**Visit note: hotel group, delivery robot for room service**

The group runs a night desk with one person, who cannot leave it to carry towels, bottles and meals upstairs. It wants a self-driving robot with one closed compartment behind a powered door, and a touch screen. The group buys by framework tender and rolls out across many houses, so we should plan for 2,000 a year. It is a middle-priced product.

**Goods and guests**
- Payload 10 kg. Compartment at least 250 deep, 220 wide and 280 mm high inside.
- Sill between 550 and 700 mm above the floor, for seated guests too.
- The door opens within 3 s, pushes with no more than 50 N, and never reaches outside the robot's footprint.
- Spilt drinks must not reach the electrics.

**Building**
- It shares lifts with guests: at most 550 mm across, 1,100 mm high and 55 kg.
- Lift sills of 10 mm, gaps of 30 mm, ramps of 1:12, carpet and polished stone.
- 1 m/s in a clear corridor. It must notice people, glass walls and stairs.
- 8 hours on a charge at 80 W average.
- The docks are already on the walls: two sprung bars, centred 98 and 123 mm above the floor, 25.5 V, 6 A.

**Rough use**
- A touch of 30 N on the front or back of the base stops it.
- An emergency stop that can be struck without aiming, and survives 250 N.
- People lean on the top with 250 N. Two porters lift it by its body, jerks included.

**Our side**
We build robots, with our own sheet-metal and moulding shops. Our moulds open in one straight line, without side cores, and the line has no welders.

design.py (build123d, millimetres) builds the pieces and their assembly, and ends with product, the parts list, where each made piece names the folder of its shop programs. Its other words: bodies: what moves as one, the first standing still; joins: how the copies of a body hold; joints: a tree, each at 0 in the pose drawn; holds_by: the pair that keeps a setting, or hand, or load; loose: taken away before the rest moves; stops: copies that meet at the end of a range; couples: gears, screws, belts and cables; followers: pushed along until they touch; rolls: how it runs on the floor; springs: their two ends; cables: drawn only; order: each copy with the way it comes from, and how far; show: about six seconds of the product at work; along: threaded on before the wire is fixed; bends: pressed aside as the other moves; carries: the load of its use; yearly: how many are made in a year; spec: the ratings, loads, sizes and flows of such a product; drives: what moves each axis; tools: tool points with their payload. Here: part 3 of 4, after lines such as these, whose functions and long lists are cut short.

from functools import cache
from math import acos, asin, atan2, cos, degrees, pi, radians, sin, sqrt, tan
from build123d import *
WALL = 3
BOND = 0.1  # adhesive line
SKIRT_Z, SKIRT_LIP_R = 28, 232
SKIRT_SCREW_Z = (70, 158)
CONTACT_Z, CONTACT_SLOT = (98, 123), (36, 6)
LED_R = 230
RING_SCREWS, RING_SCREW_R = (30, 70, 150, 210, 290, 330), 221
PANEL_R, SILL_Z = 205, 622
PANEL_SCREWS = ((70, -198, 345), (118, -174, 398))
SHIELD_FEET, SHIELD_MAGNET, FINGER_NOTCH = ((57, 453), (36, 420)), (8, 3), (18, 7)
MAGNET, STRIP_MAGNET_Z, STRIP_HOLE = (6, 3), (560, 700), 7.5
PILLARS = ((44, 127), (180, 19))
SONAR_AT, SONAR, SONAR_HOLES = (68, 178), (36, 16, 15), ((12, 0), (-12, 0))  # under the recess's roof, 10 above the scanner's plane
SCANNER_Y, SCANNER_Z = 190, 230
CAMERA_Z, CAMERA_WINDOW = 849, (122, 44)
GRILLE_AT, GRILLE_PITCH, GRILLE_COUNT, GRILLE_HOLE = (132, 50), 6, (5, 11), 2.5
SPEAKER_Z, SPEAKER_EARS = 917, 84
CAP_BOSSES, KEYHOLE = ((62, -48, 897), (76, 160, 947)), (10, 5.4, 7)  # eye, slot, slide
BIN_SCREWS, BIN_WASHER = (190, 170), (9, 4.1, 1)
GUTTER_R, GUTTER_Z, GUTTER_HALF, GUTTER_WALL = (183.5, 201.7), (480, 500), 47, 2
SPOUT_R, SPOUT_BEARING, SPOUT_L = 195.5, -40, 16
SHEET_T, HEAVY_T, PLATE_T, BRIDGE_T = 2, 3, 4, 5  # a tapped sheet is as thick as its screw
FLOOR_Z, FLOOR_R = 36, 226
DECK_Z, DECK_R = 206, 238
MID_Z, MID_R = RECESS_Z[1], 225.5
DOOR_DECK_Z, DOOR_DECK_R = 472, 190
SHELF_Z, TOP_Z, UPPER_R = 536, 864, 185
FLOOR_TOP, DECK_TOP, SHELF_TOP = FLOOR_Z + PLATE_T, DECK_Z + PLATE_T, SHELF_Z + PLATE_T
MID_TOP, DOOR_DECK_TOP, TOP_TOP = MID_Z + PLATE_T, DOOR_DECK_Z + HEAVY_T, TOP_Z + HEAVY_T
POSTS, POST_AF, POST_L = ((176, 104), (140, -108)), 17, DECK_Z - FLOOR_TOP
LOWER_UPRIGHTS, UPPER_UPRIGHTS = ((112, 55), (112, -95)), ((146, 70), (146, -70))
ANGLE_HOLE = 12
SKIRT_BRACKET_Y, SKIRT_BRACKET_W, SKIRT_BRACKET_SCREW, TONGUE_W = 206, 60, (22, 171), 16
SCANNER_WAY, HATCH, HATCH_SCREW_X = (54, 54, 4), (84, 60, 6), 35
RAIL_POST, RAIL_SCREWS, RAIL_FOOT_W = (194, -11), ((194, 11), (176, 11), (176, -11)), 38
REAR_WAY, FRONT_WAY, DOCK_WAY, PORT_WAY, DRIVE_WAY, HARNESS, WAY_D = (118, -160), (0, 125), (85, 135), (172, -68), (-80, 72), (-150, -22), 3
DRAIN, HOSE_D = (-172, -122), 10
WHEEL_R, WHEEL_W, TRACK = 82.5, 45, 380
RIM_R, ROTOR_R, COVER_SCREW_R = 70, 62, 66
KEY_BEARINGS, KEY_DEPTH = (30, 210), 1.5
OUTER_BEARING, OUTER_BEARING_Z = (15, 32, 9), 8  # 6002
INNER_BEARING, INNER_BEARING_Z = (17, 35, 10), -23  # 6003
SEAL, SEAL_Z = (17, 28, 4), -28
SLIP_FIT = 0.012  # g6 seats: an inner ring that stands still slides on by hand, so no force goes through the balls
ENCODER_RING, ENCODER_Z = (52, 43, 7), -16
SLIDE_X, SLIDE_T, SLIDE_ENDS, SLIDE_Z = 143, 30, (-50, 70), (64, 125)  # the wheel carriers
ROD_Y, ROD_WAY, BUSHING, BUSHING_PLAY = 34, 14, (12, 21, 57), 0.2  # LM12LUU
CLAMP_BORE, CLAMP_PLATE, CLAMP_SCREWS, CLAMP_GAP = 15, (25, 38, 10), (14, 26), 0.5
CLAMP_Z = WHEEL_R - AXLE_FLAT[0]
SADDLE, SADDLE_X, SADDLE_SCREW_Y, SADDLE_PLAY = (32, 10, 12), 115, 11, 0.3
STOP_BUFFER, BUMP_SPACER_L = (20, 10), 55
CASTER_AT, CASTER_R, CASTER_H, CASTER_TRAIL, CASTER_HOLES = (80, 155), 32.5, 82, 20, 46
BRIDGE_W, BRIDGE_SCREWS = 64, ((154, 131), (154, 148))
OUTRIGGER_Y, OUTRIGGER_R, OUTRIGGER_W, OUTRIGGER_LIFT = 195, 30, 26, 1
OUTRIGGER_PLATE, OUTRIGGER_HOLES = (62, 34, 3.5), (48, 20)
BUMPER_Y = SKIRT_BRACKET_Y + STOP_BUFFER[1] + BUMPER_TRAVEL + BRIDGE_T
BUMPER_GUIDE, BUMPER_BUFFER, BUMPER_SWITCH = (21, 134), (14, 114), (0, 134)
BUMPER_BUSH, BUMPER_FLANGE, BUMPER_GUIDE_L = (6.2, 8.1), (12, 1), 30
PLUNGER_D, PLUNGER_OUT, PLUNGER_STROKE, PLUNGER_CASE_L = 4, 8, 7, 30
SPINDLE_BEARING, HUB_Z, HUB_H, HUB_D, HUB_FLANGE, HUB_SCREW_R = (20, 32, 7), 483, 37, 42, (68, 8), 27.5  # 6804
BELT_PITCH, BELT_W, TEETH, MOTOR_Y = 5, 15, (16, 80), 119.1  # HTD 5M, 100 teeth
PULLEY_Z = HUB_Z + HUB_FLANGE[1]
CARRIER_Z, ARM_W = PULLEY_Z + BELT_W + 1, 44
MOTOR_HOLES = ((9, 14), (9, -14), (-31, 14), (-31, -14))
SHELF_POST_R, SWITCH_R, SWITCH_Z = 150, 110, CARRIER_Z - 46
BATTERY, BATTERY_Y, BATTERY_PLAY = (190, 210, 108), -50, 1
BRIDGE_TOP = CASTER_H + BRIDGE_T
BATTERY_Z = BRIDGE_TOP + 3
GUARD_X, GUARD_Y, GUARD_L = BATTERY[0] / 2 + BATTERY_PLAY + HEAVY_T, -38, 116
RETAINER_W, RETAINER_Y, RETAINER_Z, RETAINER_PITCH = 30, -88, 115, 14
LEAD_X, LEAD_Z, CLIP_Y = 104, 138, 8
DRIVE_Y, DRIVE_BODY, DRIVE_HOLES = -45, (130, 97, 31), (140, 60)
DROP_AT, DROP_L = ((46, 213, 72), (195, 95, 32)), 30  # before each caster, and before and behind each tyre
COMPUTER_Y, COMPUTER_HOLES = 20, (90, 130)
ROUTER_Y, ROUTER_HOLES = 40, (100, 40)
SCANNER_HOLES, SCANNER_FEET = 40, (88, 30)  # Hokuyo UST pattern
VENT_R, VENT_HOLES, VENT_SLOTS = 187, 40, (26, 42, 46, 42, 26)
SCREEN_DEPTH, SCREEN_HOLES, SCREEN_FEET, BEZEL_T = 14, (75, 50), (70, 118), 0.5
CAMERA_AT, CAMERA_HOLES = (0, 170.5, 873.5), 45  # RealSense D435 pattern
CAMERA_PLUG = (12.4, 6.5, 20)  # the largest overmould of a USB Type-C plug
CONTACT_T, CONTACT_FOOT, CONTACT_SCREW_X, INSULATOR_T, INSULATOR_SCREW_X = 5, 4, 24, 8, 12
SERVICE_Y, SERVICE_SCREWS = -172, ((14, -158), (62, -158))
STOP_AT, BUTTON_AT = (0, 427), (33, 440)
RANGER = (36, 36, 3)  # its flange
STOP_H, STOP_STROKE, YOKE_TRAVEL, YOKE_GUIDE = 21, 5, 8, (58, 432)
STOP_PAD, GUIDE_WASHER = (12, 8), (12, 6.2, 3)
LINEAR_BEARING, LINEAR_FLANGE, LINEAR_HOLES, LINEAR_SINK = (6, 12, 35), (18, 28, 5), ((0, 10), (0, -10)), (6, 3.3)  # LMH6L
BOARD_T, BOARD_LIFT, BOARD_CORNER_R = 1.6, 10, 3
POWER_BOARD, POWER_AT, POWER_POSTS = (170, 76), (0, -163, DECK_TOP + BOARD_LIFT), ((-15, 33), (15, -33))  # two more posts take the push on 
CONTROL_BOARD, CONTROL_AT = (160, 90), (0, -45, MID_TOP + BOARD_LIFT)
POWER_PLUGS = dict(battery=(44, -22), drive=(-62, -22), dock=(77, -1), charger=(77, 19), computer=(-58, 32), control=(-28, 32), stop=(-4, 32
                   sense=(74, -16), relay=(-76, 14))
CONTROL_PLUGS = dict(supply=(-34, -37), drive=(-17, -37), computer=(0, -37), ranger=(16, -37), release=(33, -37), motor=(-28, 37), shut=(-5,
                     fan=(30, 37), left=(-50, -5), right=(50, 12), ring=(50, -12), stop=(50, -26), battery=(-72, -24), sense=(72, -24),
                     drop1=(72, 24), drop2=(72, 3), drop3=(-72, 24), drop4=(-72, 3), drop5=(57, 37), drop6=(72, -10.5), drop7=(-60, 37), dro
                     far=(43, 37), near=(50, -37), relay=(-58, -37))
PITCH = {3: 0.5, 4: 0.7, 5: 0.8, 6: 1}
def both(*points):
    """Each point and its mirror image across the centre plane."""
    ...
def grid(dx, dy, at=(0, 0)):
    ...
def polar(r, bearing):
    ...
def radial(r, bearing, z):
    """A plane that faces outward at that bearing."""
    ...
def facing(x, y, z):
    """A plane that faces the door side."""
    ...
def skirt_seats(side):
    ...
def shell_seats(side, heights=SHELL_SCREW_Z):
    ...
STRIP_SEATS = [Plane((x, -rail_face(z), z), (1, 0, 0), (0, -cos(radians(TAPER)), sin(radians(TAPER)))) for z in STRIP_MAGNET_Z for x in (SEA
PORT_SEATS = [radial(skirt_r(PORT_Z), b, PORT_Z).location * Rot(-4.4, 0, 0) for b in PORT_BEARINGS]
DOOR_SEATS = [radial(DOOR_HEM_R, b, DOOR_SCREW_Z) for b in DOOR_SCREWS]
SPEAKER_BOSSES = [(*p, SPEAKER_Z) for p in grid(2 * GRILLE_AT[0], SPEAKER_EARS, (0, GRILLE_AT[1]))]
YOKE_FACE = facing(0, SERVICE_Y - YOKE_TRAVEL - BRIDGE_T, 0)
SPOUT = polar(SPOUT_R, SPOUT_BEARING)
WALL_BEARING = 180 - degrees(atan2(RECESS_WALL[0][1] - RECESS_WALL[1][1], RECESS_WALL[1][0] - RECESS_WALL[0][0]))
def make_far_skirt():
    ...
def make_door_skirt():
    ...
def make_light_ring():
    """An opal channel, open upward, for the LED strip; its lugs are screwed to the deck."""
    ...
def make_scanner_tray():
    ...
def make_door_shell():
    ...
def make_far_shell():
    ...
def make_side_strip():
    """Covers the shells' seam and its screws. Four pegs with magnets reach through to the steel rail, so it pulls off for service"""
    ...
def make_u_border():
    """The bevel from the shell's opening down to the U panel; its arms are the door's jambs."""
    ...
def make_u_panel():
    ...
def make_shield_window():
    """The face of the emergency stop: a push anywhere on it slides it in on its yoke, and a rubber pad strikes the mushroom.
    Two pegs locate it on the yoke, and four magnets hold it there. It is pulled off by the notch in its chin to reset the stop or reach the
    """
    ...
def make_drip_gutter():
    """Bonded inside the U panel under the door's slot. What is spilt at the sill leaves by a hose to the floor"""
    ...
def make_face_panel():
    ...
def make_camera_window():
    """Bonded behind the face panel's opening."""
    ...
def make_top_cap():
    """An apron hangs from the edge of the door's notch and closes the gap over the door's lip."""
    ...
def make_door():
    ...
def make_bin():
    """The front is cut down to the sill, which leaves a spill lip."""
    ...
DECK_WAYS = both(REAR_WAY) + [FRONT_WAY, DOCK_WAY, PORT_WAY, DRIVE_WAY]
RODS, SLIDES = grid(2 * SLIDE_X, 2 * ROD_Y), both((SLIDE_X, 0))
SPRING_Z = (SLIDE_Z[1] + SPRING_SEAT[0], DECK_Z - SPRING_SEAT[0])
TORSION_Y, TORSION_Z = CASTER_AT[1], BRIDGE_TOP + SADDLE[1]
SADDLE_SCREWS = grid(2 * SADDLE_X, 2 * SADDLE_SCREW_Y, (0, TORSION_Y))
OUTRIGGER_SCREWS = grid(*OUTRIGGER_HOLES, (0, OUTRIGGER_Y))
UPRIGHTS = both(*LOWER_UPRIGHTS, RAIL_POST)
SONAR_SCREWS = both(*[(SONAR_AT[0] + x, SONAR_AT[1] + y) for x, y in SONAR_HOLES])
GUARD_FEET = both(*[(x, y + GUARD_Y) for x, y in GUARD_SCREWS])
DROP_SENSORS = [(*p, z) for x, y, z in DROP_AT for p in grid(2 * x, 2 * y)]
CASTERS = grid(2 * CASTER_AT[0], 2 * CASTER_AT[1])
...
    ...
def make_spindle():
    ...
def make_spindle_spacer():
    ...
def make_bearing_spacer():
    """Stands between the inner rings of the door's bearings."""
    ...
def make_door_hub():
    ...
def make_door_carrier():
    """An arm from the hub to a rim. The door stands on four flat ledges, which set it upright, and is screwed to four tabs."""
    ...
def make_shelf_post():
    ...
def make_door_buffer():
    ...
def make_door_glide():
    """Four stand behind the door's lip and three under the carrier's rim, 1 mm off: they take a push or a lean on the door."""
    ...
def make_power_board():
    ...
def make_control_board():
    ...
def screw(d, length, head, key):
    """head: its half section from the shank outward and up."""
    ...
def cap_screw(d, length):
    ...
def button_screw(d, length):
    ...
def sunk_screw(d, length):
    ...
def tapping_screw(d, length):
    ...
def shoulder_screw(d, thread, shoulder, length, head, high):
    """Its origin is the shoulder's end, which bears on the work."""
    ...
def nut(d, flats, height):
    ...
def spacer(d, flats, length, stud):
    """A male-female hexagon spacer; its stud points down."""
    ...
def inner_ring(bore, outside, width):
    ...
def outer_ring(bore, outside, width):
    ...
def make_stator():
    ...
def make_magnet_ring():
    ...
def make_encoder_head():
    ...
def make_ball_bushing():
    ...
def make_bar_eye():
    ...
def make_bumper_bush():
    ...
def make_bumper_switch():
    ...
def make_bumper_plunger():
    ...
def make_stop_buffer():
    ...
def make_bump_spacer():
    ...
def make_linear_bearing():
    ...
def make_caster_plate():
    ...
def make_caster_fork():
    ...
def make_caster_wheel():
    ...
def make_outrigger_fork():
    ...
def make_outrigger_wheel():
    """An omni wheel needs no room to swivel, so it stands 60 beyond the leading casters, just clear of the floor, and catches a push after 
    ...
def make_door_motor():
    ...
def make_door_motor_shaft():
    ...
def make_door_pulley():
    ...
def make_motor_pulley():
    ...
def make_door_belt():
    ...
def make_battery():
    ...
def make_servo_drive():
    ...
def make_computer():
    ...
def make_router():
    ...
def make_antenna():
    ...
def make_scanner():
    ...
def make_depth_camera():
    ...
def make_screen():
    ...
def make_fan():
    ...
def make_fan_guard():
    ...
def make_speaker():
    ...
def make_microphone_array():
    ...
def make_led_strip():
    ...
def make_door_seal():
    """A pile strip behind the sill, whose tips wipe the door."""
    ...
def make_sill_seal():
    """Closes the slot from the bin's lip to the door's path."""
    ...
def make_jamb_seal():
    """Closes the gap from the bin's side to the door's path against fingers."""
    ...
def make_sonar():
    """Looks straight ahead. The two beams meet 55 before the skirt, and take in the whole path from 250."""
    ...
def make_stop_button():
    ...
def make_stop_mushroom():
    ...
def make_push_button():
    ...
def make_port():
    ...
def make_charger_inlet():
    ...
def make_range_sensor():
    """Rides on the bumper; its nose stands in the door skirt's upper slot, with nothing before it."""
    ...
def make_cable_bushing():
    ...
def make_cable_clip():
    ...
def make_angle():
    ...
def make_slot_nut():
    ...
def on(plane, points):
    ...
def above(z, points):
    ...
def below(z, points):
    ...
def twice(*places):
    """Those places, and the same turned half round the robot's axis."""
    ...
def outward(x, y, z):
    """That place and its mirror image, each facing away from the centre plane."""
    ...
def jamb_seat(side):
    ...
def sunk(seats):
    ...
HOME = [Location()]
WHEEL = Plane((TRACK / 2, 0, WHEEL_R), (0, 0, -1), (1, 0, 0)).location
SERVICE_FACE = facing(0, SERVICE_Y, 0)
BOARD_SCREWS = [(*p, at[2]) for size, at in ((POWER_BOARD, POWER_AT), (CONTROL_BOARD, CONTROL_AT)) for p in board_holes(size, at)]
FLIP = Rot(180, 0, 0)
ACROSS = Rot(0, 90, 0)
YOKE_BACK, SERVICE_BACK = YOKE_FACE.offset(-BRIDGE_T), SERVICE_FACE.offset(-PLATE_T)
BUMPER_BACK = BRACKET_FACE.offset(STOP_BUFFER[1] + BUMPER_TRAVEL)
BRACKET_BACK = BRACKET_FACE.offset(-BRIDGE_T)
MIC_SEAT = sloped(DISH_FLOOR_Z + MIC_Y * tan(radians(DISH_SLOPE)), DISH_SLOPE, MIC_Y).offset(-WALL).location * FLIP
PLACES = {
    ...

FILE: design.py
    "Encoder ring": twice(WHEEL * Pos(0, 0, ENCODER_Z)),
    "Shaft seal": twice(WHEEL * Pos(0, 0, SEAL_Z)),
    **dict.fromkeys(("Hub bearing inner ring", "Hub bearing outer ring"), twice(WHEEL * Pos(0, 0, OUTER_BEARING_Z))),
    **dict.fromkeys(("Cover bearing inner ring", "Cover bearing outer ring"), twice(WHEEL * Pos(0, 0, INNER_BEARING_Z))),
    "Wheel carrier": above(0, SLIDES),
    "Axle clamp": below(CLAMP_Z, SLIDES),
    "Guide rod": above(FLOOR_TOP, RODS),
    "Ball bushing": above(SLIDE_Z[1] - BUSHING[2] - BUSHING_PLAY, RODS),
    "Bar eye": [facing(x, SLIDE_ENDS[1], TORSION_Z).location for x, _ in SLIDES],
    "Anti-roll bar": [Pos(0, TORSION_Y, TORSION_Z)],
    "Bar saddle": [Plane((x, TORSION_Y, TORSION_Z), (0, side, 0), (1, 0, 0)).offset(-SADDLE[2] / 2).location for side in (-1, 1) for x in (SADDLE_X, -SADDLE_X)],
    "Spring seat": above(SLIDE_Z[1], RODS) + below(DECK_Z, RODS),
    "Wheel spring": above(SPRING_Z[0], RODS),
    "Bump spacer": below(DECK_Z, SLIDES),
    "Bump stop": below(DECK_Z - BUMP_SPACER_L, SLIDES),
    "Rebound stop": above(FLOOR_TOP, SLIDES),
    "Outrigger fork": twice(Pos(0, OUTRIGGER_Y)),
    "Outrigger wheel": twice(Pos(0, OUTRIGGER_Y, OUTRIGGER_LIFT + OUTRIGGER_R) * ACROSS),
    **dict.fromkeys(("Caster plate", "Caster fork"), above(0, CASTERS)),
    "Caster wheel": [Location((x, y - CASTER_TRAIL, CASTER_R), (0, 90, 0)) for x, y in CASTERS],
    "Spindle": [Pos(0, 0, DOOR_DECK_TOP)],
    "Spindle spacer": [Pos(0, 0, HUB_Z + HUB_H)],
    "Bearing spacer": [Pos(0, 0, HUB_Z + SPINDLE_BEARING[2])],
    "Door hub": [Pos(0, 0, HUB_Z)],
    **dict.fromkeys(("Door bearing inner ring", "Door bearing outer ring"), [Pos(0, 0, HUB_Z), Pos(0, 0, HUB_Z + HUB_H - SPINDLE_BEARING[2])]),
    "Shelf post": above(DOOR_DECK_TOP, SHELF_POSTS),
    "Door buffer": above(DOOR_DECK_TOP, SHELF_POSTS[:2]),
    "Door glide": above(TOP_TOP, GLIDES) + above(DOOR_DECK_TOP, RESTS),
    **dict.fromkeys(("Door motor", "Door motor shaft"), [Pos(0, MOTOR_Y, DOOR_DECK_Z)]),
    "Door pulley": [Pos(0, 0, PULLEY_Z)],
    "Motor pulley": [Pos(0, MOTOR_Y, PULLEY_Z)],
    "Door belt": [Pos(0, 0, PULLEY_Z + 0.5)],
    "Door sensor": above(SWITCH_Z, DOOR_SWITCHES),
    "Power board": [Pos(*POWER_AT)],
    "Control board": [Pos(*CONTROL_AT)],
    "Battery": [Pos(0, BATTERY_Y, BATTERY_Z)],
    "Servo drive": [Pos(0, DRIVE_Y, FLOOR_TOP)],
    "Drop sensor": [Pos(*at) for at in DROP_SENSORS],
    "Computer": [Pos(0, COMPUTER_Y, DECK_TOP)],
    "Router": [Pos(0, ROUTER_Y, MID_TOP)],
    "Antenna": above(MID_TOP + 25, both((32, ROUTER_Y + 15))),
    "Scanner": [Pos(0, SCANNER_Y, SCANNER_Z)],
    "Depth camera": [CAMERA_BACK.location],
    "Screen": [SCREEN_BACK.location],
    "Fan": VENTS[:1],
    "Fan guard": [VENTS[0] * Pos(0, 0, 10)],
    "Speaker": above(SPEAKER_Z, both(GRILLE_AT)),
    "Microphone array": [MIC_SEAT],
    "Jamb seal": [jamb_seat(1), jamb_seat(-1)],
    "LED strip": [Pos(0, 0, DECK_TOP + 2 * WALL)],
    "Sonar": above(MID_Z, both(SONAR_AT)),

    **dict.fromkeys(("Stop button", "Stop mushroom"), on(SERVICE_FACE, [STOP_AT])),
    "Stop yoke": [YOKE_BACK.location],
    "Yoke guide": [place * FLIP for place in on(YOKE_BACK, both(YOKE_GUIDE))],
    "Yoke spring": on(SERVICE_BACK, both(YOKE_GUIDE)),
    "Guide washer": [place * FLIP for place in on(SERVICE_BACK.offset(-LINEAR_BEARING[2]), both(YOKE_GUIDE))],
    "Stop pad": on(facing(0, STOP_PAD[1] + BOND + WALL - PANEL_R, 0), [STOP_AT]),
    "Linear bearing": [place * FLIP for place in on(SERVICE_BACK, both(YOKE_GUIDE))],
    "Power button": on(SERVICE_FACE, both(BUTTON_AT)[1:]),
    "Release button": on(SERVICE_FACE, [BUTTON_AT]),
    "Range sensor": twice(CONTACT_FACE.location)[1:],
    "Charger inlet": PORT_SEATS[:1],
    "Port": PORT_SEATS[1:],
    "Cable bushing": above(DECK_TOP, DECK_WAYS) + above(MID_TOP, [FRONT_WAY]) + [Pos(*HARNESS, z) for z in (DOOR_DECK_TOP, SHELF_TOP, TOP_TOP)],
    "Window magnet": on(YOKE_FACE, both(*SHIELD_FEET)),
    "Strip magnet": twice(*[Rot(0, 0, 90) * seat.location for seat in STRIP_SEATS]),
    "Cable clip": [Plane((s * GUARD_X, CLIP_Y, LEAD_Z), (0, 1, 0), (s, 0, 0)).location for s in (1, -1)],
    "Angle": ANGLES,
    "Slot nut": [a * Location((0, 0, ANGLE_HOLE), (-90, 0, 0)) for a in ANGLES],
    "Board spacer": [Pos(x, y, z - BOARD_LIFT) for x, y, z in BOARD_SCREWS],
    "Short cap spacer": below(CAP_BOSSES[0][2], both(CAP_BOSSES[0])),
    "Long cap spacer": below(CAP_BOSSES[1][2], both(CAP_BOSSES[1])),
    "Cap insert": [Pos(*at) * FLIP for at in both(*CAP_BOSSES)],
    "Button nut": on(SERVICE_FACE.offset(-PLATE_T - 3), both(STOP_AT, BUTTON_AT)),
    "Sensor nut": above(BRIDGE_TOP + BRIDGE_T, DROP_SENSORS[:4]) + above(FLOOR_TOP, DROP_SENSORS[4:]) + above(DOOR_DECK_TOP, DOOR_SWITCHES)
    + twice(*[place * FLIP for place in on(BRACKET_BACK, [BUMPER_SWITCH])]),
    "Inlet nut": [PORT_SEATS[0] * Pos(0, 0, -WALL - 3.17)],
    "Port nut": [seat * Pos(0, 0, -WALL - 4.12) for seat in PORT_SEATS[1:]],
    "Floor screw": below(FLOOR_Z, both(*POSTS) + RODS),
    "Clamp screw": below(CLAMP_Z - CLAMP_PLATE[2], [p for at in SLIDES for p in grid(*CLAMP_SCREWS, at)]),
    "Saddle screw": above(TORSION_Z + SADDLE[1], SADDLE_SCREWS),
    "Outrigger screw": twice(*below(CASTER_H - OUTRIGGER_PLATE[2], OUTRIGGER_SCREWS)),
    "Sonar screw": above(MID_TOP, SONAR_SCREWS),
    "Ranger screw": twice(*on(CONTACT_FACE.offset(RANGER[2]), both((INSULATOR_SCREW_X, 0))))[2:],
    "Bearing screw": [place * FLIP for place in on(SERVICE_BACK.offset(LINEAR_SINK[1] - LINEAR_FLANGE[2]), LINEAR_SCREWS)],
    "Deck screw": above(DECK_TOP, SLIDES + both(*POSTS) + RODS),
    "Bridge screw": twice(*above(FLOOR_TOP + BRIDGE_T, both(*BRIDGE_SCREWS))),
    "Caster screw": twice(*below(CASTER_H - 2.5, CASTER_SCREWS)),
    "Guard screw": above(FLOOR_TOP + HEAVY_T, GUARD_FEET),
    "Drive screw": above(FLOOR_TOP + 2, grid(*DRIVE_HOLES, (0, DRIVE_Y))),
    "Runner screw": below(FLOOR_Z, RUNNER_SCREWS),
    "Retainer screw": [place for k in (1, -1) for place in outward(GUARD_X + HEAVY_T, RETAINER_Y, RETAINER_Z + k * RETAINER_PITCH / 2)],
    "Hatch screw": above(MID_TOP + SHEET_T, both((HATCH_SCREW_X, SCANNER_Y))),
    "Rotor set screw": twice(*[WHEEL * radial(ROTOR_R - KEY_DEPTH + 8, b, 0).location for b in KEY_BEARINGS]),
    "Bracket screw": twice(*below(CASTER_H, both(SKIRT_BRACKET_SCREW))),
    "Insulator screw": on(CONTACT_FACE.offset(INSULATOR_T), both((INSULATOR_SCREW_X, 0))),
    "Contact screw": on(CONTACT_FACE.offset(INSULATOR_T + CONTACT_FOOT), grid(2 * CONTACT_SCREW_X, CONTACT_Z[1] - CONTACT_Z[0])),
    "Cover screw": twice(*[WHEEL * p for p in below(-WHEEL_W / 2, COVER_SCREWS)]),
    "Upright screw": below(DECK_Z, UPRIGHTS) + above(DOOR_DECK_TOP, both(*LOWER_UPRIGHTS))
    + below(SHELF_Z, both(*UPPER_UPRIGHTS)) + above(TOP_TOP, both(*UPPER_UPRIGHTS)),
    "Ring screw": above(DECK_TOP + WALL, [polar(RING_SCREW_R, b) for b in RING_SCREWS]),
    "Scanner screw": below(SCANNER_Z - SHEET_T, SCANNER_SCREWS) + above(DECK_TOP + SHEET_T, grid(*SCANNER_FEET, (0, SCANNER_Y))),
    "Computer screw": above(DECK_TOP + 2, COMPUTER_SCREWS),
    "Board screw": [Pos(x, y, z + BOARD_T) for x, y, z in BOARD_SCREWS],
    "Router screw": above(MID_TOP + 2, grid(*ROUTER_HOLES, (0, ROUTER_Y))),
    "Fan screw": on(Plane(VENTS[0]).offset(12), grid(VENT_HOLES, VENT_HOLES)),
    "Speaker screw": below(SPEAKER_Z - 2, SPEAKER_BOSSES),
    "Pillar screw": above(MID_TOP, both(*PILLARS)),
    "Angle screw": [a * Pos(0, ANGLE_HOLE, 3) for a in ANGLES] + [a * Location((0, 3, ANGLE_HOLE), (-90, 0, 0)) for a in ANGLES],
    "Spindle screw": below(DOOR_DECK_Z, [(0, 0)]),
    "Shelf post screw": below(DOOR_DECK_Z, SHELF_POSTS),
    "Carrier screw": above(CARRIER_Z + HEAVY_T, HUB_SCREWS),
    "Motor screw": above(DOOR_DECK_TOP, [(x, y + MOTOR_Y) for x, y in MOTOR_HOLES]),
    "Pulley set screw": [Location((0, MOTOR_Y + 9.5, PULLEY_Z - 6), (-90, 0, 0))],
    "Service screw": above(DOOR_DECK_TOP, both(*SERVICE_SCREWS)),
    "Rail screw": above(DOOR_DECK_TOP + PLATE_T, both(*RAIL_SCREWS)),
    "Rail post screw": above(DOOR_DECK_TOP + PLATE_T, both(RAIL_POST)),
    "Shelf screw": above(SHELF_TOP - 0.16, [(0, 0), *SHELF_POSTS]),
    "Bin washer": above(SHELF_TOP + WALL, grid(*BIN_SCREWS)),
    "Bin screw": above(SHELF_TOP + WALL + BIN_WASHER[2], grid(*BIN_SCREWS)),
    "Screen screw": [p * FLIP for p in on(SCREEN_BACK.offset(-HEAVY_T), grid(*SCREEN_HOLES))],
    "Screen foot screw": below(TOP_Z, SCREEN_FOOT_SCREWS),
    "Camera screw": [p * FLIP for p in on(CAMERA_BACK.offset(-HEAVY_T), both((CAMERA_HOLES / 2, 0)))],
    "Glide screw": below(TOP_Z, GLIDES) + below(DOOR_DECK_Z, RESTS),
    "Cap stud": below(TOP_TOP, both(CAP_BOSSES[0])),
    "Top screw": below(TOP_Z, both(CAP_BOSSES[1])),
    "Door screw": [seat.location for seat in DOOR_SEATS],
    "Panel screw": [Location((x, y + 2, z), (-90, 0, 0)) for x, y, z in both(*PANEL_SCREWS)],
    "Shell screw": sunk(shell_seats(1) + shell_seats(-1)),
    "Skirt screw": twice(*on(facing(0, -BUMPER_Y - WALL, 0), [(0, z) for z in SKIRT_SCREW_Z])),
    "Tab screw": sunk(skirt_seats(1) + skirt_seats(-1)),
}


def placed(name, shape):
    return [place * shape for place in PLACES[name]]


def copies(name, first=1, last=None):
    return [f"{name}-{k}" for k in range(first, (last or len(PLACES.get(name, HOME))) + 1)]


# ---------------------------------------------------------------- Order of assembly
UP, DOWN, FAR, NEAR = (0, 0, 1), (0, 0, -1), (0, 1, 0), (0, -1, 0)


def put(names, way=UP, travel=300):
    return {"put": copies(names) if isinstance(names, str) else names, "from": list(way), "travel": travel}


def along(name, first=1, last=None, travel=30, sense=1):
    """Steps that bring those copies in along their own axes."""
    ways = {}
    for copy, place in zip(copies(name, first, last), PLACES[name][first - 1:]):
        ways.setdefault(tuple(round(sense * v, 5) + 0.0 for v in Plane(place).z_dir), []).append(copy)
    return [put(names, way, travel) for way, names in ways.items()]


def group(name, first, *steps, way=UP, travel=300, path=None):
    """Builds a group aside, and brings it in: straight, or by the moves of path."""
    return [{"group": name, "steps": [{"put": [first]}, *steps]}, {"put": ["@" + name], "path": path} if path else put(["@" + name], way, travel)]


def bearing(name, k):
    return [f"{name} bearing inner ring-{k}", f"{name} bearing outer ring-{k}"]


def wheel_module(k):
    """Each bearing is pressed in by its outer ring, and then slides onto the axle."""
    out, inward = (3 - 2 * k, 0, 0), (2 * k - 3, 0, 0)
    one = lambda name: [f"{name}-{k}"]
    return group(
        f"wheel module {k}", f"Axle-{k}",
        *group(f"stator {k}", f"Stator-{k}", put(one("Encoder head"), inward, 30), way=out, travel=60),
        *group(f"cover {k}", f"Hub cover-{k}", put(one("Shaft seal"), out, 30), put(bearing("Cover", k), out, 30), put(one("Encoder ring"), out, 30), way=inward, travel=80),
        *group(f"rotor {k}", f"Wheel hub-{k}", put(one("Magnet ring"), inward, 60), *along("Rotor set screw", 2 * k - 1, 2 * k), put(one("Tyre"), out, 60),
               put(bearing("Hub", k), inward, 60), way=out, travel=80),
        *along("Cover screw", 6 * k - 5, 6 * k),
        *group(f"carrier {k}", f"Wheel carrier-{k}", *along("Ball bushing", 2 * k - 1, 2 * k, 70), put(one("Bar eye"), FAR, 20), way=inward, travel=50),
        put(one("Axle clamp"), DOWN, 30), *along("Clamp screw", 4 * k - 3, 4 * k))


def bumper_module(k, *fittings):
    out, inward = (FAR, NEAR)[::3 - 2 * k]
    return group(
        f"bumper {k}", f"Skirt bracket-{k}", *along("Bumper bush", 2 * k - 1, 2 * k), *along("Bumper buffer", 2 * k - 1, 2 * k),
        put([f"Bumper switch-{k}", f"Bumper plunger-{k}"], inward, 30), *along("Sensor nut", 10 + k, 10 + k),
        *[put([f"{name}-{n}" for n in (k, k + 2)], UP, 40) for name in ("Drop sensor", "Sensor nut")],
        *along("Bumper spring", 4 * k - 3, 4 * k), *along("Bumper plate", k, k), *along("Bumper guide", 2 * k - 1, 2 * k, 50), *fittings, way=out)


def caster_module(k):
    casters = [put([f"Caster {part}-{n}" for part in ("plate", "fork", "wheel")], DOWN, 80) for n in (k, k + 2)]
    return group(f"casters {k}", f"Caster bridge-{k}", *casters, *along("Caster screw", 8 * k - 7, 8 * k, 12),
                 put([f"Outrigger fork-{k}", f"Outrigger wheel-{k}"], DOWN, 80), *along("Outrigger screw", 4 * k - 3, 4 * k, 12))


ORDER = [
    {"put": ["Bottom plate-1"]}, put("Rebound stop"), *along("Drop sensor", 5, travel=40), *along("Sensor nut", 5, 8),
    # The rods' screws are tightened once the carriers have been run to each end, which sets the rods parallel.
    put("Post"), put("Guide rod"), *along("Floor screw", travel=20), *wheel_module(1), *wheel_module(2),
    *caster_module(1), *caster_module(2), *along("Bridge screw"),
    *group("anti-roll bar", "Anti-roll bar-1", put(copies("Bar saddle", 1, 2), DOWN, 20), put(copies("Bar saddle", 3), UP, 20), way=FAR), *along("Saddle screw"),
    put("Servo drive"), *along("Drive screw"), put("Battery runner"), *along("Runner screw", travel=20),
    *[step for k in (1, 2) for step in group(f"guard {k}", f"Battery guard-{k}", put([f"Battery pad-{k}"], DOWN, 40), *along("Cable clip", k, k))], *along("Guard screw"),
    put(copies("Spring seat", 1, 4)), put("Wheel spring"), put(copies("Spring seat", 5)),
    *group("deck", "Deck-1", put("Lower upright"), *along("Upright screw", 1, 6), *along("Cable bushing", 1, 6),
           *along("Bump spacer"), *along("Deck screw", 1, 2), *along("Bump stop")),
    *along("Deck screw", 3),
    put("Light ring"), *along("Ring screw"), put("LED strip"),
    *group("scanner", "Scanner bracket-1", put("Scanner"), *along("Scanner screw", 1, 4)), *along("Scanner screw", 5),
    put("Computer"), *along("Computer screw"), *along("Board spacer", 1, 6), put("Power board"), *along("Board screw", 1, 6),
    put("Scanner tray"), *group("roof", "Mid deck-1", put("Sonar", DOWN, 30), *along("Sonar screw")),
    *along("Pillar screw", travel=110), put("Slot nut"), put("Angle"), *along("Angle screw"), *along("Cable bushing", 7, 7),
    *along("Board spacer", 7), put("Control board"), *along("Board screw", 7), put("Router"), *along("Router screw"), *along("Antenna"),
    put("Fan"), put("Fan guard"), *along("Fan screw"), put("Scanner hatch"), *along("Hatch screw"),
    *group("door drive", "Door deck-1",
           # The bearings' screws are tightened last, so the guides align them.
           *group("service panel", "Service panel-1", put(["Stop button-1", "Stop mushroom-1"], NEAR, 40), *along("Power button"), *along("Release button"),
                  *along("Button nut", sense=-1), *along("Linear bearing"), *along("Yoke spring"), *along("Stop yoke"),
                  *along("Guide washer"), *along("Yoke guide", travel=70), *along("Bearing screw", travel=40), way=DOWN, travel=40),
           *along("Service screw"), put("Spindle"), *along("Spindle screw"), put("Shelf post"), *along("Shelf post screw", travel=14), put("Door buffer"),
           *along("Door sensor"), *along("Sensor nut", 9, 10, 40), *along("Cable bushing", 8, 8),
           *group("door hub", "Door hub-1", put(bearing("Door", 1), DOWN, 20), put("Bearing spacer"), put(bearing("Door", 2), UP, 20), put("Door pulley")),
           # The belt goes on slack; the motor is then drawn back in its slots and its screws are tightened.
           put(["Door motor-1", "Door motor shaft-1"], DOWN, 60), *along("Motor screw"), put("Motor pulley"), *along("Pulley set screw"),
           {"put": ["Door belt-1"], "in_place": "threaded"}, *along("Door glide", 5), *along("Glide screw", 5),
           put("Door carrier"), *along("Carrier screw"), put("Spindle spacer"), put("Seam rail"), *along("Rail screw")),
    *along("Upright screw", 7, 10, 20), *along("Rail post screw"),
    *group("shelf", "Bin shelf-1", put("Upper upright"), *along("Upright screw", 11, 14), *along("Cable bushing", 9, 9)), *along("Shelf screw"),
    *group("bin", "Bin-1", put("Sill seal", NEAR), put(["Jamb seal-1"], (1, 0, 0)), put(["Jamb seal-2"], (-1, 0, 0)), travel=400), *along("Bin washer"), *along("Bin screw"),
    *group("head", "Top frame-1", *along("Depth camera"), *along("Camera screw"), *along("Cable bushing", 10), *along("Door glide", 1, 4), *along("Glide screw", 1, 4),
           *group("screen", "Screen bracket-1", *along("Screen"), *along("Screen screw", travel=12), *along("Screen bezel"), *along("Screen gasket")),
           *along("Screen foot screw")),
    *along("Upright screw", 15),
    put("Door", NEAR), *along("Door screw"),
    *group("cap", "Top cap-1", *along("Cap insert"), *along("Short cap spacer"), *along("Long cap spacer"), *along("Cap stud"), *along("Speaker", sense=-1),
           *along("Speaker screw"), *along("Microphone array"), path=[[0, -KEYHOLE[2], 0], [0, 0, 300]]),
    *along("Top screw"),
    *group("far shell", "Far shell-1", put("Face panel", NEAR), put("Camera window", NEAR), way=FAR), *along("Shell screw", 1, 6),
    *group("door shell", "Door shell-1", put("U panel", FAR), *along("Panel screw"), put("Door seal", FAR), put("Drip gutter", FAR), put("U border", NEAR), way=NEAR),
    *along("Shell screw", 7),
    *[step for k in (1, 2) for step in group(f"strip {k}", f"Side strip-{k}", *along("Strip magnet", 4 * k - 3, 4 * k, sense=-1), way=(3 - 2 * k, 0, 0), travel=50)],
    put("Battery", NEAR, 400), put("Battery retainer", NEAR), *along("Retainer screw", travel=15),
    *bumper_module(1, *along("Contact insulator"), *along("Insulator screw"), put("Charging contact", FAR), *along("Contact screw")),
    *bumper_module(2, *along("Range sensor"), *along("Ranger screw")), *along("Bracket screw", travel=12),
    *group("far skirt", "Far skirt-1", *along("Skirt tab", sense=-1), *along("Tab screw", 1, 2), way=FAR), *along("Skirt screw", 3, travel=40),
    *group("door skirt", "Door skirt-1", *along("Charger inlet"), *along("Inlet nut", sense=-1), *along("Port"), *along("Port nut", sense=-1), way=NEAR),
    *along("Skirt screw", 1, 2, 40), *along("Tab screw", 3),
    *group("window", "Shield window-1", *along("Window magnet", sense=-1), *along("Stop pad", sense=-1), way=NEAR, travel=80),
]


# ---------------------------------------------------------------- Harness
def cable(d, *points, finish="black rubber", moving=("chassis", 0)):
    """A cable along straight runs, its corners rounded to 3.3 diameters; moving: the body that carries its first so many points."""
    line = [Vector(p) for p in points]
    ways = [(b - a).normalized() for a, b in zip(line, line[1:])]
    through = [(line[0], ways[0])]
    for at, a, b in zip(line[1:], ways, ways[1:]):
        reach = 3.3 * d * tan(acos(min(a.dot(b), 1)) / 2)
        through += [(at - a * reach, a), (at + b * reach, b)]
    through.append((line[-1], ways[-1]))
    return {"d": d, "finish": finish,
            "through": [[moving[0] if k < moving[1] else "chassis", [round(v, 2) for v in p], [round(v, 3) for v in way]] for k, (p, way) in enumerate(through)]}


def power(plug, z, pin=0):
    """From a plug of the power board straight up to that height."""
    x, y = POWER_AT[0] + POWER_PLUGS[plug][0], POWER_AT[1] + POWER_PLUGS[plug][1] + pin
    return (x, y, POWER_AT[2] + BOARD_T), (x, y, z)


def control(plug, z):
    x, y = CONTROL_AT[0] + CONTROL_PLUGS[plug][0], CONTROL_AT[1] + CONTROL_PLUGS[plug][1]
    return (x, y, CONTROL_AT[2] + BOARD_T), (x, y, z)


def motor_lead(side, body):
    """From the windings along the stator's outer side and through the hollow axle, in a free loop that takes up the suspension's travel, and through a clip to the drive."""
    inside, loop = TRACK / 2 + 3.2, ((0, WHEEL_R), (-68, WHEEL_R), (-68, LEAD_Z), (72, LEAD_Z), (72, 52))
    way = ((inside, 0, WHEEL_R + 32), (inside, 0, WHEEL_R), *[(LEAD_X, y, z) for y, z in loop], (55, 72, 52), (55, DRIVE_FACE, 52))
    return cable(5, *[(side * x, y, z) for x, y, z in way], moving=(body, 5))


def drop_lead(k):
    x, y, z = DROP_SENSORS[k - 1]
    by_casters = (((8, FRONT_WAY[1], 170), (8, FRONT_WAY[1], 352), (72, 85, 352)), ((122, -188, 180), (126, -164, 180), (126, -164, 352), (88, -115, 352)))
    by_tyres = (((160, 80, 190), (8, 118, 190), (8, 118, 346), (58, 70, 346)), ((126, -155, 186), (126, -155, 358), (96, -105, 358)))
    way = [(a if x > 0 else -a, b, c) for a, b, c in (by_casters if k < 5 else by_tyres)[y < 0]]
    return cable(3, (x, y, z + DROP_L), (x, y, way[0][2]), *way, *control(f"drop{k}", way[-1][2])[::-1], finish=GREY)


def port_lead(k, d, at, *rest):
    start, bend = ((PORT_SEATS[k] * Pos(0, 0, -deep)).position for deep in (14, 34))
    return cable(d, start, bend, (*at, 187), *rest, moving=("bumper", 1))


RED, GREY, BLUE = "red rubber", "grey rubber", "blue rubber"
DRIVE_FACE = DRIVE_Y + DRIVE_BODY[1] / 2
SWITCH_TAIL = BUMPER_BACK.origin.Y - PLUNGER_OUT - PLUNGER_CASE_L
# Supply rails
#   PACK   22.4 V (20 to 25.5), 30 Ah LiFePO4 with its own protection, through F1 25 A: 8.4 hours at 80 W.
#          The dock's 25.5 V and 6 A come in by the contacts and D3, a hand charger's by its M12 inlet and D4, both through F3 10 A.
#   DRIVE  from PACK through relays K1 and K2 (30 A) in series: 13.4 A rated, 25 A peak. K1 closes first and charges the drive through 22 ohm;
#          the control board (plug "relay") closes K2 at 90%. Volts that are there too early, or stay after a stop, show a welded contact, and it will not start.
#   DOOR   from DRIVE through F4 3 A.
#   LOGIC  from PACK through F2 5 A and the power button: 2.4 A.
#   12 V   5 A from LOGIC by U1 of the power board, of which the loads take 3.3 A; 5 V 0.5 A and 3.3 V from LOGIC on the control board.
# Loads
#   Hub motors, 150 W each: servo drive on DRIVE; phases, the stator's Hall sensors and the encoder in one lead through each axle.
#          The drive holds them at rest; the release button tells it to let go.
#   Door motor and its encoder: bridge U4 of the control board on DOOR, plug "motor", limited to about 0.34 A, which is 4 N m at the door and at most 42 N.
#          When the encoder lags while the door shuts, it opens again.
#   Door sensors: plugs "shut" and "open". Bumper switches: plugs "far" and "near"; one that opens halts the drive that way.
#   Drop sensors: plugs "drop1" to "drop8"; one that loses the floor halts the drive. At any angle to an edge, one leads every wheel that carries by 48 mm or more.
#          A stop from 0.25 m/s takes 33 mm with 50 ms of delay. That is the limit backward, and forward where the depth camera has not seen 1 m of floor.
#          At lift doors it creeps at 0.1 m/s and halts only after 35 mm without floor, 43 mm in all.
#   Computer: 12 V, plug "computer"; it feeds and reads scanner, camera, screen, router and two M8 service ports, and talks CAN to the control board and the drive.
#   Speakers and microphones: the screen's computer.
#   Pack's charge, current and temperature: from its BMS by CAN, plug "battery". Volts at the contacts and the inlet: plugs "sense".
#   Light ring and fan: Q1 and Q2 of the control board on LOGIC. Sonars, range sensor, release button: plugs "left", "right", "ranger", "release".
#   Stop button: its first contact (plug "stop" of the control board) backs a shutting door off by 100 mm and makes the drive brake at 1.5 m/s2, in 1 s from full speed.
#          The control board then drops K2. Its second (plug "stop" of the power board) drops K1 after 1.2 s within 5%, by timer U2 and without software.
#          The drive then shorts the windings, and the computers stay on.
CABLES = [
    cable(7, *power("battery", 272), (*REAR_WAY, 272), (*REAR_WAY, 190), (124, -130, 150), (BATTERY[0] / 2, -130, 150), finish=RED),
    cable(3, *control("battery", 342), (-78, -115, 342), (-108, -164, 342), (-108, -164, 190), (-108, -140, 160), (-BATTERY[0] / 2, -140, 160), finish=BLUE),
    cable(7, *power("drive", 272), (-64, -140, 272), (-82, -100, 272), (-82, 66, 272), (-82, 66, 185), (-30, 66, 115), (-30, 66, 56), (-30, DRIVE_FACE, 56), finish=RED),
    motor_lead(1, "right suspension"),
    motor_lead(-1, "left suspension"),
    *[drop_lead(k) for k in range(1, 9)],
    cable(3, (0, SWITCH_TAIL, BUMPER_SWITCH[1]), (0, 165, BUMPER_SWITCH[1]), (5, 133, BUMPER_SWITCH[1]), (5, 133, 360), (5, 20, 360), *control("far", 360)[::-1], finish=GREY),
    cable(3, (0, -SWITCH_TAIL, BUMPER_SWITCH[1]), (0, -168, BUMPER_SWITCH[1]), (113, -168, BUMPER_SWITCH[1]), (113, -168, 334), *control("near", 334)[::-1], finish=GREY),
    cable(3, (RANGER[0] / 2, -232, CONTACT_Z[1]), (55, -232, CONTACT_Z[1]), (120, -169, CONTACT_Z[1]), (120, -169, 347), *control("ranger", 347)[::-1], finish=GREY,
          moving=("bumper", 1)),
    cable(3, (31, 234, CONTACT_Z[1]), (58, 234, CONTACT_Z[1]), (58, 180, CONTACT_Z[1]), (82, 135, CONTACT_Z[1]), (82, 135, 232), (82, -120, 248), *power("dock", 248, 2.5)[::-1],
          finish=RED, moving=("bumper", 1)),
    cable(3, (31, 234, CONTACT_Z[0]), (58, 234, CONTACT_Z[0]), (60, 185, 112), (90, 135, 112), (90, 135, 226), (90, -125, 256), *power("dock", 256, -2.5)[::-1],
          moving=("bumper", 1)),
    port_lead(0, 4, (172, -75), (172, -75, 241), (125, -135, 241), *power("charger", 241)[::-1]),
    port_lead(1, 3, (168, -67), (168, -67, 240), (105, -15, 240), (60, -15, 246)),
    port_lead(2, 3, (174, -61), (174, -61, 233), (110, 0, 233), (60, 0, 233)),
    cable(3, *power("sense", 342), *control("sense", 342)[::-1], finish=GREY),
    cable(3, *power("relay", 334), *control("relay", 334)[::-1], finish=GREY),
    cable(4, *power("computer", 250), (-55, -95, 243), (-50, -40, 240), finish=RED),
    cable(4, *power("control", 345), *control("supply", 345)[::-1], finish=RED),
    cable(3, *power("stop", 385), (0, -120, 405), (0, -120, STOP_AT[1]), (0, SERVICE_Y + 30, STOP_AT[1]), finish="yellow rubber"),
    cable(3, *control("stop", 410), (50, -100, 410), (4, -112, STOP_AT[1]), (4, SERVICE_Y + 30, STOP_AT[1]), finish="yellow rubber"),
    cable(3, *power("switch", 355), (0, -116, 372), (-BUTTON_AT[0], -122, 405), (-BUTTON_AT[0], -122, BUTTON_AT[1]), (-BUTTON_AT[0], SERVICE_Y + 26, BUTTON_AT[1])),
    cable(3, *control("release", BUTTON_AT[1]), (BUTTON_AT[0], SERVICE_Y + 26, BUTTON_AT[1]), finish=GREY),
    cable(3, *control("drive", 338), (-17, -119, 338), (-17, -119, 288), (-74, -80, 288), (-74, 76, 288), (-74, 76, 185), (-15, 70, 115), (-15, 70, 62), (-15, DRIVE_FACE, 62),
          finish=BLUE),
    cable(3, *control("computer", 338), (0, -119, 338), (0, -119, 240), (0, -40, 240), finish=BLUE),
    cable(4, *control("motor", 410), (-70, 90, 410), (-135, MOTOR_Y, 410), (-135, MOTOR_Y, DOOR_DECK_Z - 18), (-108, MOTOR_Y, DOOR_DECK_Z - 18)),
    cable(3, *control("shut", 420), (*DOOR_SWITCHES[0], 420), (*DOOR_SWITCHES[0], SWITCH_Z), finish=GREY),
    cable(3, *control("open", 420), (*DOOR_SWITCHES[1], 420), (*DOOR_SWITCHES[1], SWITCH_Z), finish=GREY),
    cable(2.5, *control("fan", 338), (70, 30, 330), (*polar(130, WALL_BEARING), MID_TOP + 5), (*polar(VENT_R - 25, WALL_BEARING), MID_TOP + 5)),
    *[cable(3, (*at, MID_Z), (*at, 340), *control(plug, 340)[::-1], finish=GREY) for at, plug in zip(both(SONAR_AT), ("right", "left"))],
    cable(2.5, *control("ring", 338), (150, -62, 338), (*polar(190, 55), 246), (*polar(LED_R + 2, 55), 246), (*polar(LED_R + 2, 55), DECK_TOP + 16)),
    cable(5, (0, COMPUTER_Y + 60, 242), (0, SCANNER_Y - 25, 242), finish=BLUE),
    cable(4, (-60, 5, 236), (-125, 5, 236), (-165, -10, 236), (-165, -10, 335), (-80, 2, 335), (-80, ROUTER_Y, 318), (-45, ROUTER_Y, 318), finish=BLUE),
    *[cable(2.5, (side * 82, GRILLE_AT[1], 940), (side * 82, GRILLE_AT[1], SPEAKER_Z), (side * (GRILLE_AT[0] - 15), GRILLE_AT[1], SPEAKER_Z)) for side in (1, -1)],
    cable(2.5, (0, 15, 936.5), (0, 15, 912), (MIC_SEAT * Pos(0, -8, 5)).position),
    cable(4.5, (-60, -26, 240), (HARNESS[0], -26, 240), (HARNESS[0], -26, 895), (-70, 45, 895), (-70, 45, 940), finish=BLUE),
    cable(4, (-60, -17, 246), (HARNESS[0], -17, 246), (HARNESS[0], -17, 780), (-164, 30, CAMERA_Z), (-164, 88, CAMERA_Z), (-133, 143, CAMERA_Z), (-88, 168, CAMERA_Z - 5),
          *[CAMERA_BACK.from_local_coords((-45 - CAMERA_PLUG[2] - out, 0, 12.5)) for out in (16, 0)]),
    cable(HOSE_D, (*SPOUT, GUTTER_Z[0] - SPOUT_L), (*SPOUT, 340), (-116, -156, 260), (-116, -156, 175), (*DRAIN, 95), (*DRAIN, SKIRT_Z + 2), finish="clear"),  # the gutter's drain hose
]


# ---------------------------------------------------------------- Parts list
CHAMPAGNE, BLACK, ZINC = "#d9d1ab paint", "#0c0e12 plastic", "zinc steel"
STEEL_SHEET, ALU_SHEET, FREE_STEEL = "steel DC01", "aluminium 5052-H32", "free-cutting steel 11SMnPb30"
CASTER = "swivel castor 65 mm, polyurethane, 40 kg"
HUB_MOTOR = "frameless outer-rotor BLDC hub motor 24 V 150 W, 5 N m, with Hall sensors in its stator"
ENCODER = "incremental magnetic ring encoder 1024 lines, 5 V"
STOP_SWITCH = "emergency stop switch 16 mm, 2 NC, 24 V 3 A, twist to reset"
BUFFER = "rubber buffer 20 x 10 with a stud M6x10"
OUTRIGGER = "fixed castor with a double omni wheel 60 mm, 50 kg"
PLUNGER_SWITCH = "plunger switch M8x1, NC, 24 V 1 A, opens at 1.5 mm of its 7"
GEARMOTOR = "worm gear motor 5840, 24 V 15 W, 40 rpm, 1.6 N m, self-locking, with encoder, shaft 8 x 25"
SIDES = ((1, "right", 1), (2, "left", -1))
ENDS = ((1, "far", 1), (2, "near", -1))


def made(folder, material, finish):
    return {"folder": folder, "material": material, "finish": finish}


def unit(name, grams, finish, **more):
    return {"bought": name, "grams": grams, "finish": finish, **more}


def female(d, z0, z1, points=((0, 0),), pitch=None):
    return [{"male": False, "d": d, "pitch": pitch or PITCH[d], "from": [*p, z0], "to": [*p, z1]} for p in points]


def male(d, pitch, z0, z1, points=((0, 0),)):
    return [{**thread, "male": True} for thread in female(d, z0, z1, points, pitch)]


def spacer_threads(d, length, stud):
    return male(d, PITCH[d], 0, -stud) + female(d, length, length - 8)


def wheel_joins(k):
    pairs = (("Tyre", "Wheel hub", "glue"), ("Magnet ring", "Wheel hub", "press"), ("Hub bearing outer ring", "Wheel hub", "press"),
             ("Cover bearing outer ring", "Hub cover", "press"), ("Shaft seal", "Hub cover", "press"), ("Encoder ring", "Hub cover", "glue"),
             ("Stator", "Axle", "press"), ("Encoder head", "Stator", "glue"), ("Bar eye", "Wheel carrier", "press"))
    return [[f"{a}-{k}", f"{b}-{k}", how] for a, b, how in pairs]

if __name__ == "__main__":
    assembly = Compound(children=[
        Location() * make_door_skirt(),  # Door skirt-1
        *placed("Far skirt", make_far_skirt()),  # Far skirt
        Location() * make_light_ring(),  # Light ring-1
        Location() * make_scanner_tray(),  # Scanner tray-1
        Location() * make_door_shell(),  # Door shell-1
        Location() * make_far_shell(),  # Far shell-1
        *placed("Side strip", make_side_strip()),  # Side strip
        Location() * make_u_border(),  # U border-1
        Location() * make_u_panel(),  # U panel-1
        Location() * make_shield_window(),  # Shield window-1
        Location() * make_drip_gutter(),  # Drip gutter-1
        Location() * make_face_panel(),  # Face panel-1
        Location() * make_camera_window(),  # Camera window-1
        Location() * make_top_cap(),  # Top cap-1
        Location() * make_door(),  # Door-1
        Location() * make_bin(),  # Bin-1
        *placed("Screen bezel", make_screen_bezel()),  # Screen bezel
        *placed("Screen gasket", make_screen_gasket()),  # Screen gasket
        Location() * make_bottom_plate(),  # Bottom plate-1
        Location() * make_deck(),  # Deck-1
        *placed("Post", make_post()),  # Post
        *placed("Caster bridge", make_caster_bridge()),  # Caster bridge
        *placed("Battery runner", make_battery_runner()),  # Battery runner
        *placed("Battery retainer", make_battery_retainer()),  # Battery retainer
        *placed("Battery guard", make_battery_guard()),  # Battery guard
        *placed("Battery pad", make_battery_pad()),  # Battery pad
        *placed("Skirt bracket", make_skirt_bracket()),  # Skirt bracket
        *placed("Bumper plate", make_bumper_plate()),  # Bumper plate
        *placed("Bumper spring", make_bumper_spring()),  # Bumper spring
        *placed("Skirt tab", make_skirt_tab()),  # Skirt tab
        *placed("Contact insulator", make_contact_insulator()),  # Contact insulator
        *placed("Charging contact", make_charging_contact()),  # Charging contact
        *placed("Scanner bracket", make_scanner_bracket()),  # Scanner bracket
        *placed("Lower upright", make_lower_upright()),  # Lower upright
        *placed("Upper upright", make_upper_upright()),  # Upper upright
        Location() * make_mid_deck(),  # Mid deck-1
        *placed("Scanner hatch", make_scanner_hatch()),  # Scanner hatch
        Location() * make_door_deck(),  # Door deck-1
        Location() * make_bin_shelf(),  # Bin shelf-1
        Location() * make_top_frame(),  # Top frame-1
        Location() * make_screen_bracket(),  # Screen bracket-1
        *placed("Seam rail", make_seam_rail()),  # Seam rail
        Location() * make_service_panel(),  # Service panel-1
        *placed("Stop yoke", make_stop_yoke()),  # Stop yoke
        *placed("Yoke spring", make_yoke_spring()),  # Yoke spring
        *placed("Axle", make_axle()),  # Axle
        *placed("Wheel hub", make_wheel_hub()),  # Wheel hub
        *placed("Hub cover", make_hub_cover()),  # Hub cover
        *placed("Tyre", make_tyre()),  # Tyre
        *placed("Wheel carrier", make_wheel_carrier()),  # Wheel carrier
        *placed("Axle clamp", make_axle_clamp()),  # Axle clamp
        *placed("Guide rod", make_guide_rod()),  # Guide rod
        *placed("Bar saddle", make_bar_saddle()),  # Bar saddle
        *placed("Anti-roll bar", make_anti_roll_bar()),  # Anti-roll bar
        *placed("Spring seat", make_spring_seat()),  # Spring seat
        *placed("Wheel spring", make_wheel_spring()),  # Wheel spring
        *placed("Spindle", make_spindle()),  # Spindle
        *placed("Spindle spacer", make_spindle_spacer()),  # Spindle spacer
        *placed("Bearing spacer", make_bearing_spacer()),  # Bearing spacer
        *placed("Door hub", make_door_hub()),  # Door hub
        Location() * make_door_carrier(),  # Door carrier-1
        *placed("Shelf post", make_shelf_post()),  # Shelf post
        *placed("Door buffer", make_door_buffer()),  # Door buffer
        *placed("Door glide", make_door_glide()),  # Door glide
        *placed("Power board", make_power_board()),  # Power board
        *placed("Control board", make_control_board()),  # Control board
        *placed("Stator", make_stator()),  # Stator
        *placed("Magnet ring", make_magnet_ring()),  # Magnet ring
        *placed("Encoder head", make_encoder_head()),  # Encoder head
        *placed("Encoder ring", tube(*ENCODER_RING)),  # Encoder ring
        *placed("Shaft seal", tube(SEAL[1] + 0.3, SEAL[0] - 2 * SLIP_FIT, SEAL[2])),  # Shaft seal
        *placed("Hub bearing inner ring", inner_ring(*OUTER_BEARING)),  # Hub bearing inner ring
        *placed("Hub bearing outer ring", outer_ring(*OUTER_BEARING)),  # Hub bearing outer ring
        *placed("Cover bearing inner ring", inner_ring(*INNER_BEARING)),  # Cover bearing inner ring
        *placed("Cover bearing outer ring", outer_ring(*INNER_BEARING)),  # Cover bearing outer ring
        *placed("Door bearing inner ring", inner_ring(*SPINDLE_BEARING)),  # Door bearing inner ring
        *placed("Door bearing outer ring", outer_ring(*SPINDLE_BEARING)),  # Door bearing outer ring
        *placed("Ball bushing", make_ball_bushing()),  # Ball bushing
        *placed("Bar eye", make_bar_eye()),  # Bar eye
        *placed("Outrigger fork", make_outrigger_fork()),  # Outrigger fork
        *placed("Outrigger wheel", make_outrigger_wheel()),  # Outrigger wheel
        *placed("Bumper bush", make_bumper_bush()),  # Bumper bush
        *placed("Bumper guide", shoulder_screw(5, 9.5, 6, BUMPER_GUIDE_L, 10, 4.5)),  # Bumper guide
        *placed("Bumper buffer", make_stop_buffer()),  # Bumper buffer
        *placed("Bumper switch", make_bumper_switch()),  # Bumper switch
        *placed("Bumper plunger", make_bumper_plunger()),  # Bumper plunger
        *placed("Bump stop", make_stop_buffer()),  # Bump stop
        *placed("Rebound stop", make_stop_buffer()),  # Rebound stop
        *placed("Bump spacer", make_bump_spacer()),  # Bump spacer
        *placed("Caster plate", make_caster_plate()),  # Caster plate
        *placed("Caster fork", make_caster_fork()),  # Caster fork
        *placed("Caster wheel", make_caster_wheel()),  # Caster wheel
        *placed("Door motor", make_door_motor()),  # Door motor
        *placed("Door motor shaft", make_door_motor_shaft()),  # Door motor shaft
        *placed("Door pulley", make_door_pulley()),  # Door pulley
        *placed("Motor pulley", make_motor_pulley()),  # Motor pulley
        *placed("Door belt", make_door_belt()),  # Door belt
        *placed("Door sensor", tube(8, 0, 45)),  # Door sensor
        *placed("Drop sensor", tube(8, 0, DROP_L)),  # Drop sensor
        *placed("Battery", make_battery()),  # Battery
        *placed("Servo drive", make_servo_drive()),  # Servo drive
        *placed("Computer", make_computer()),  # Computer
        *placed("Router", make_router()),  # Router
        *placed("Antenna", make_antenna()),  # Antenna
        *placed("Scanner", make_scanner()),  # Scanner
        *placed("Depth camera", make_depth_camera()),  # Depth camera
        *placed("Screen", make_screen()),  # Screen
        *placed("Fan", make_fan()),  # Fan
        *placed("Fan guard", make_fan_guard()),  # Fan guard
        *placed("Speaker", make_speaker()),  # Speaker
        *placed("Microphone array", make_microphone_array()),  # Microphone array
        *placed("LED strip", make_led_strip()),  # LED strip
        Location() * make_door_seal(),  # Door seal-1
        Location() * make_sill_seal(),  # Sill seal-1
        *placed("Jamb seal", make_jamb_seal()),  # Jamb seal
        *placed("Bin washer", tube(*BIN_WASHER)),  # Bin washer
        *placed("Sonar", make_sonar()),  # Sonar
        *placed("Stop button", make_stop_button()),  # Stop button
        *placed("Stop mushroom", make_stop_mushroom()),  # Stop mushroom
        *placed("Linear bearing", make_linear_bearing()),  # Linear bearing
        *placed("Guide washer", tube(*GUIDE_WASHER)),  # Guide washer
        *placed("Stop pad", tube(STOP_PAD[0], 0, STOP_PAD[1])),  # Stop pad
        *placed("Yoke guide", shoulder_screw(5, 9.5, LINEAR_BEARING[0], YOKE_TRAVEL + PLATE_T + LINEAR_BEARING[2] + GUIDE_WASHER[2], 10, 4.5)),  # Yoke guide
        *placed("Power button", make_push_button()),  # Power button
        *placed("Release button", make_push_button()),  # Release button
        *placed("Range sensor", make_range_sensor()),  # Range sensor
        *placed("Port", make_port()),  # Port
        *placed("Charger inlet", make_charger_inlet()),  # Charger inlet
        *placed("Cable bushing", make_cable_bushing()),  # Cable bushing
        *placed("Cable clip", make_cable_clip()),  # Cable clip
        *placed("Window magnet", tube(SHIELD_MAGNET[0], 0, SHIELD_MAGNET[1])),  # Window magnet
        *placed("Strip magnet", tube(MAGNET[0], 0, MAGNET[1])),  # Strip magnet
        *placed("Angle", make_angle()),  # Angle
        *placed("Slot nut", make_slot_nut()),  # Slot nut
        *placed("Board spacer", spacer(3, 5.5, BOARD_LIFT, 5)),  # Board spacer
        *placed("Short cap spacer", spacer(4, 7, CAP_BOSSES[0][2] - TOP_TOP, 6)),  # Short cap spacer
        *placed("Long cap spacer", spacer(4, 7, CAP_BOSSES[1][2] - TOP_TOP, 6)),  # Long cap spacer
        *placed("Cap insert", tube(5, 4, 8, -8)),  # Cap insert
        *placed("Cap stud", shoulder_screw(4, 6, 5, HEAVY_T + 0.2, 9, 2)),  # Cap stud
        *placed("Button nut", nut(16, 19, 3)),  # Button nut
        *placed("Sensor nut", nut(8, 13, 4)),  # Sensor nut
        *placed("Port nut", nut(8, 13, 4)),  # Port nut
        *placed("Inlet nut", nut(12, 15, 3)),  # Inlet nut
        *placed("Rotor set screw", screw(5, 8, ((2.5, 0),), 2.5)),  # Rotor set screw
        *placed("Pulley set screw", screw(4, 6, ((2, 0),), 2)),  # Pulley set screw
        *placed("Floor screw", button_screw(6, 16)),  # Floor screw
        *placed("Deck screw", button_screw(6, 16)),  # Deck screw
        *placed("Clamp screw", cap_screw(5, 20)),  # Clamp screw
        *placed("Saddle screw", cap_screw(4, 25)),  # Saddle screw
        *placed("Outrigger screw", button_screw(5, 8)),  # Outrigger screw
        *placed("Sonar screw", button_screw(3, 8)),  # Sonar screw
        *placed("Ranger screw", button_screw(3, 8)),  # Ranger screw
        *placed("Bearing screw", cap_screw(3, 5)),  # Bearing screw
        *placed("Spindle screw", button_screw(6, 16)),  # Spindle screw
        *placed("Bridge screw", button_screw(4, 10)),  # Bridge screw
        *placed("Runner screw", button_screw(4, 16)),  # Runner screw
        *placed("Retainer screw", button_screw(3, 6)),  # Retainer screw
        *placed("Hatch screw", button_screw(3, 6)),  # Hatch screw
        *placed("Caster screw", button_screw(5, 8)),  # Caster screw
        *placed("Upright screw", button_screw(5, 16)),  # Upright screw
        *placed("Pillar screw", cap_screw(4, 100)),  # Pillar screw
        *placed("Guard screw", button_screw(4, 8)),  # Guard screw
        *placed("Bracket screw", button_screw(5, 10)),  # Bracket screw
        *placed("Angle screw", button_screw(4, 8)),  # Angle screw
        *placed("Motor screw", button_screw(4, 8)),  # Motor screw
        *placed("Service screw", button_screw(4, 8)),  # Service screw
        *placed("Bin screw", button_screw(4, 10)),  # Bin screw
        *placed("Screen foot screw", button_screw(3, 6)),  # Screen foot screw
        *placed("Top screw", button_screw(4, 8)),  # Top screw
        *placed("Skirt screw", button_screw(3, 8)),  # Skirt screw
        *placed("Cover screw", button_screw(4, 12)),  # Cover screw
        *placed("Shelf post screw", button_screw(4, 12)),  # Shelf post screw
        *placed("Carrier screw", cap_screw(4, 25)),  # Carrier screw
        *placed("Glide screw", button_screw(4, 16)),  # Glide screw
        *placed("Shelf screw", sunk_screw(4, 12)),  # Shelf screw
        *placed("Drive screw", button_screw(3, 6)),  # Drive screw
        *placed("Scanner screw", button_screw(3, 6)),  # Scanner screw
        *placed("Computer screw", button_screw(3, 6)),  # Computer screw
        *placed("Board screw", button_screw(3, 6)),  # Board screw
        *placed("Router screw", button_screw(3, 6)),  # Router screw
        *placed("Speaker screw", tapping_screw(2.9, 9.5)),  # Speaker screw
        *placed("Rail screw", button_screw(5, 8)),  # Rail screw
        *placed("Rail post screw", button_screw(5, 20)),  # Rail post screw
        *placed("Screen screw", button_screw(3, 8)),  # Screen screw
        *placed("Camera screw", button_screw(3, 6)),  # Camera screw
        *placed("Ring screw", button_screw(3, 8)),  # Ring screw
        *placed("Insulator screw", button_screw(3, 12)),  # Insulator screw
        *placed("Fan screw", button_screw(3, 16)),  # Fan screw
        *placed("Door screw", button_screw(3, 8)),  # Door screw
        *placed("Shell screw", sunk_screw(3, 8)),  # Shell screw
        *placed("Tab screw", sunk_screw(3, 8)),  # Tab screw
        *placed("Panel screw", tapping_screw(2.9, 9.5)),  # Panel screw
        *placed("Contact screw", tapping_screw(2.2, 9.5)),  # Contact screw
    ])

product = {
    "name": "Hotel delivery robot",
    "yearly": 2000,
    "pieces": {
        "Door skirt": made("door_skirt", "ABS", CHAMPAGNE),
        "Far skirt": made("far_skirt", "ABS", CHAMPAGNE),
        "Light ring": made("light_ring", "PC", "#30f0c0 plastic"),
        "Scanner tray": made("scanner_tray", "ABS", CHAMPAGNE),
        "Door shell": made("door_shell", "ABS", CHAMPAGNE),
        "Far shell": made("far_shell", "ABS", CHAMPAGNE),
        "Side strip": made("side_strip", "ABS", "#26282a plastic"),
        "U border": made("u_border", "ABS", "#dfe4f2 plastic"),
        "U panel": made("u_panel", "ABS", "yellow paint"),
        "Shield window": made("shield_window", "PC", "red plastic"),
        "Drip gutter": made("drip_gutter", "ABS", BLACK),
        "Face panel": made("face_panel", "PC", BLACK),
        "Camera window": made("camera_window", "PC", "clear"),
        "Top cap": made("top_cap", "ABS", CHAMPAGNE),
        "Door": made("door", "PC", BLACK),
        "Bin": made("bin", "ABS", "white plastic"),
        "Screen bezel": made("screen_bezel", "PC", BLACK),
        "Screen gasket": made("screen_gasket", "foam", "black rubber"),
        "Bottom plate": made("bottom_plate", "mild steel S235", "black paint"),
        "Deck": made("deck", ALU_SHEET, "aluminium"),
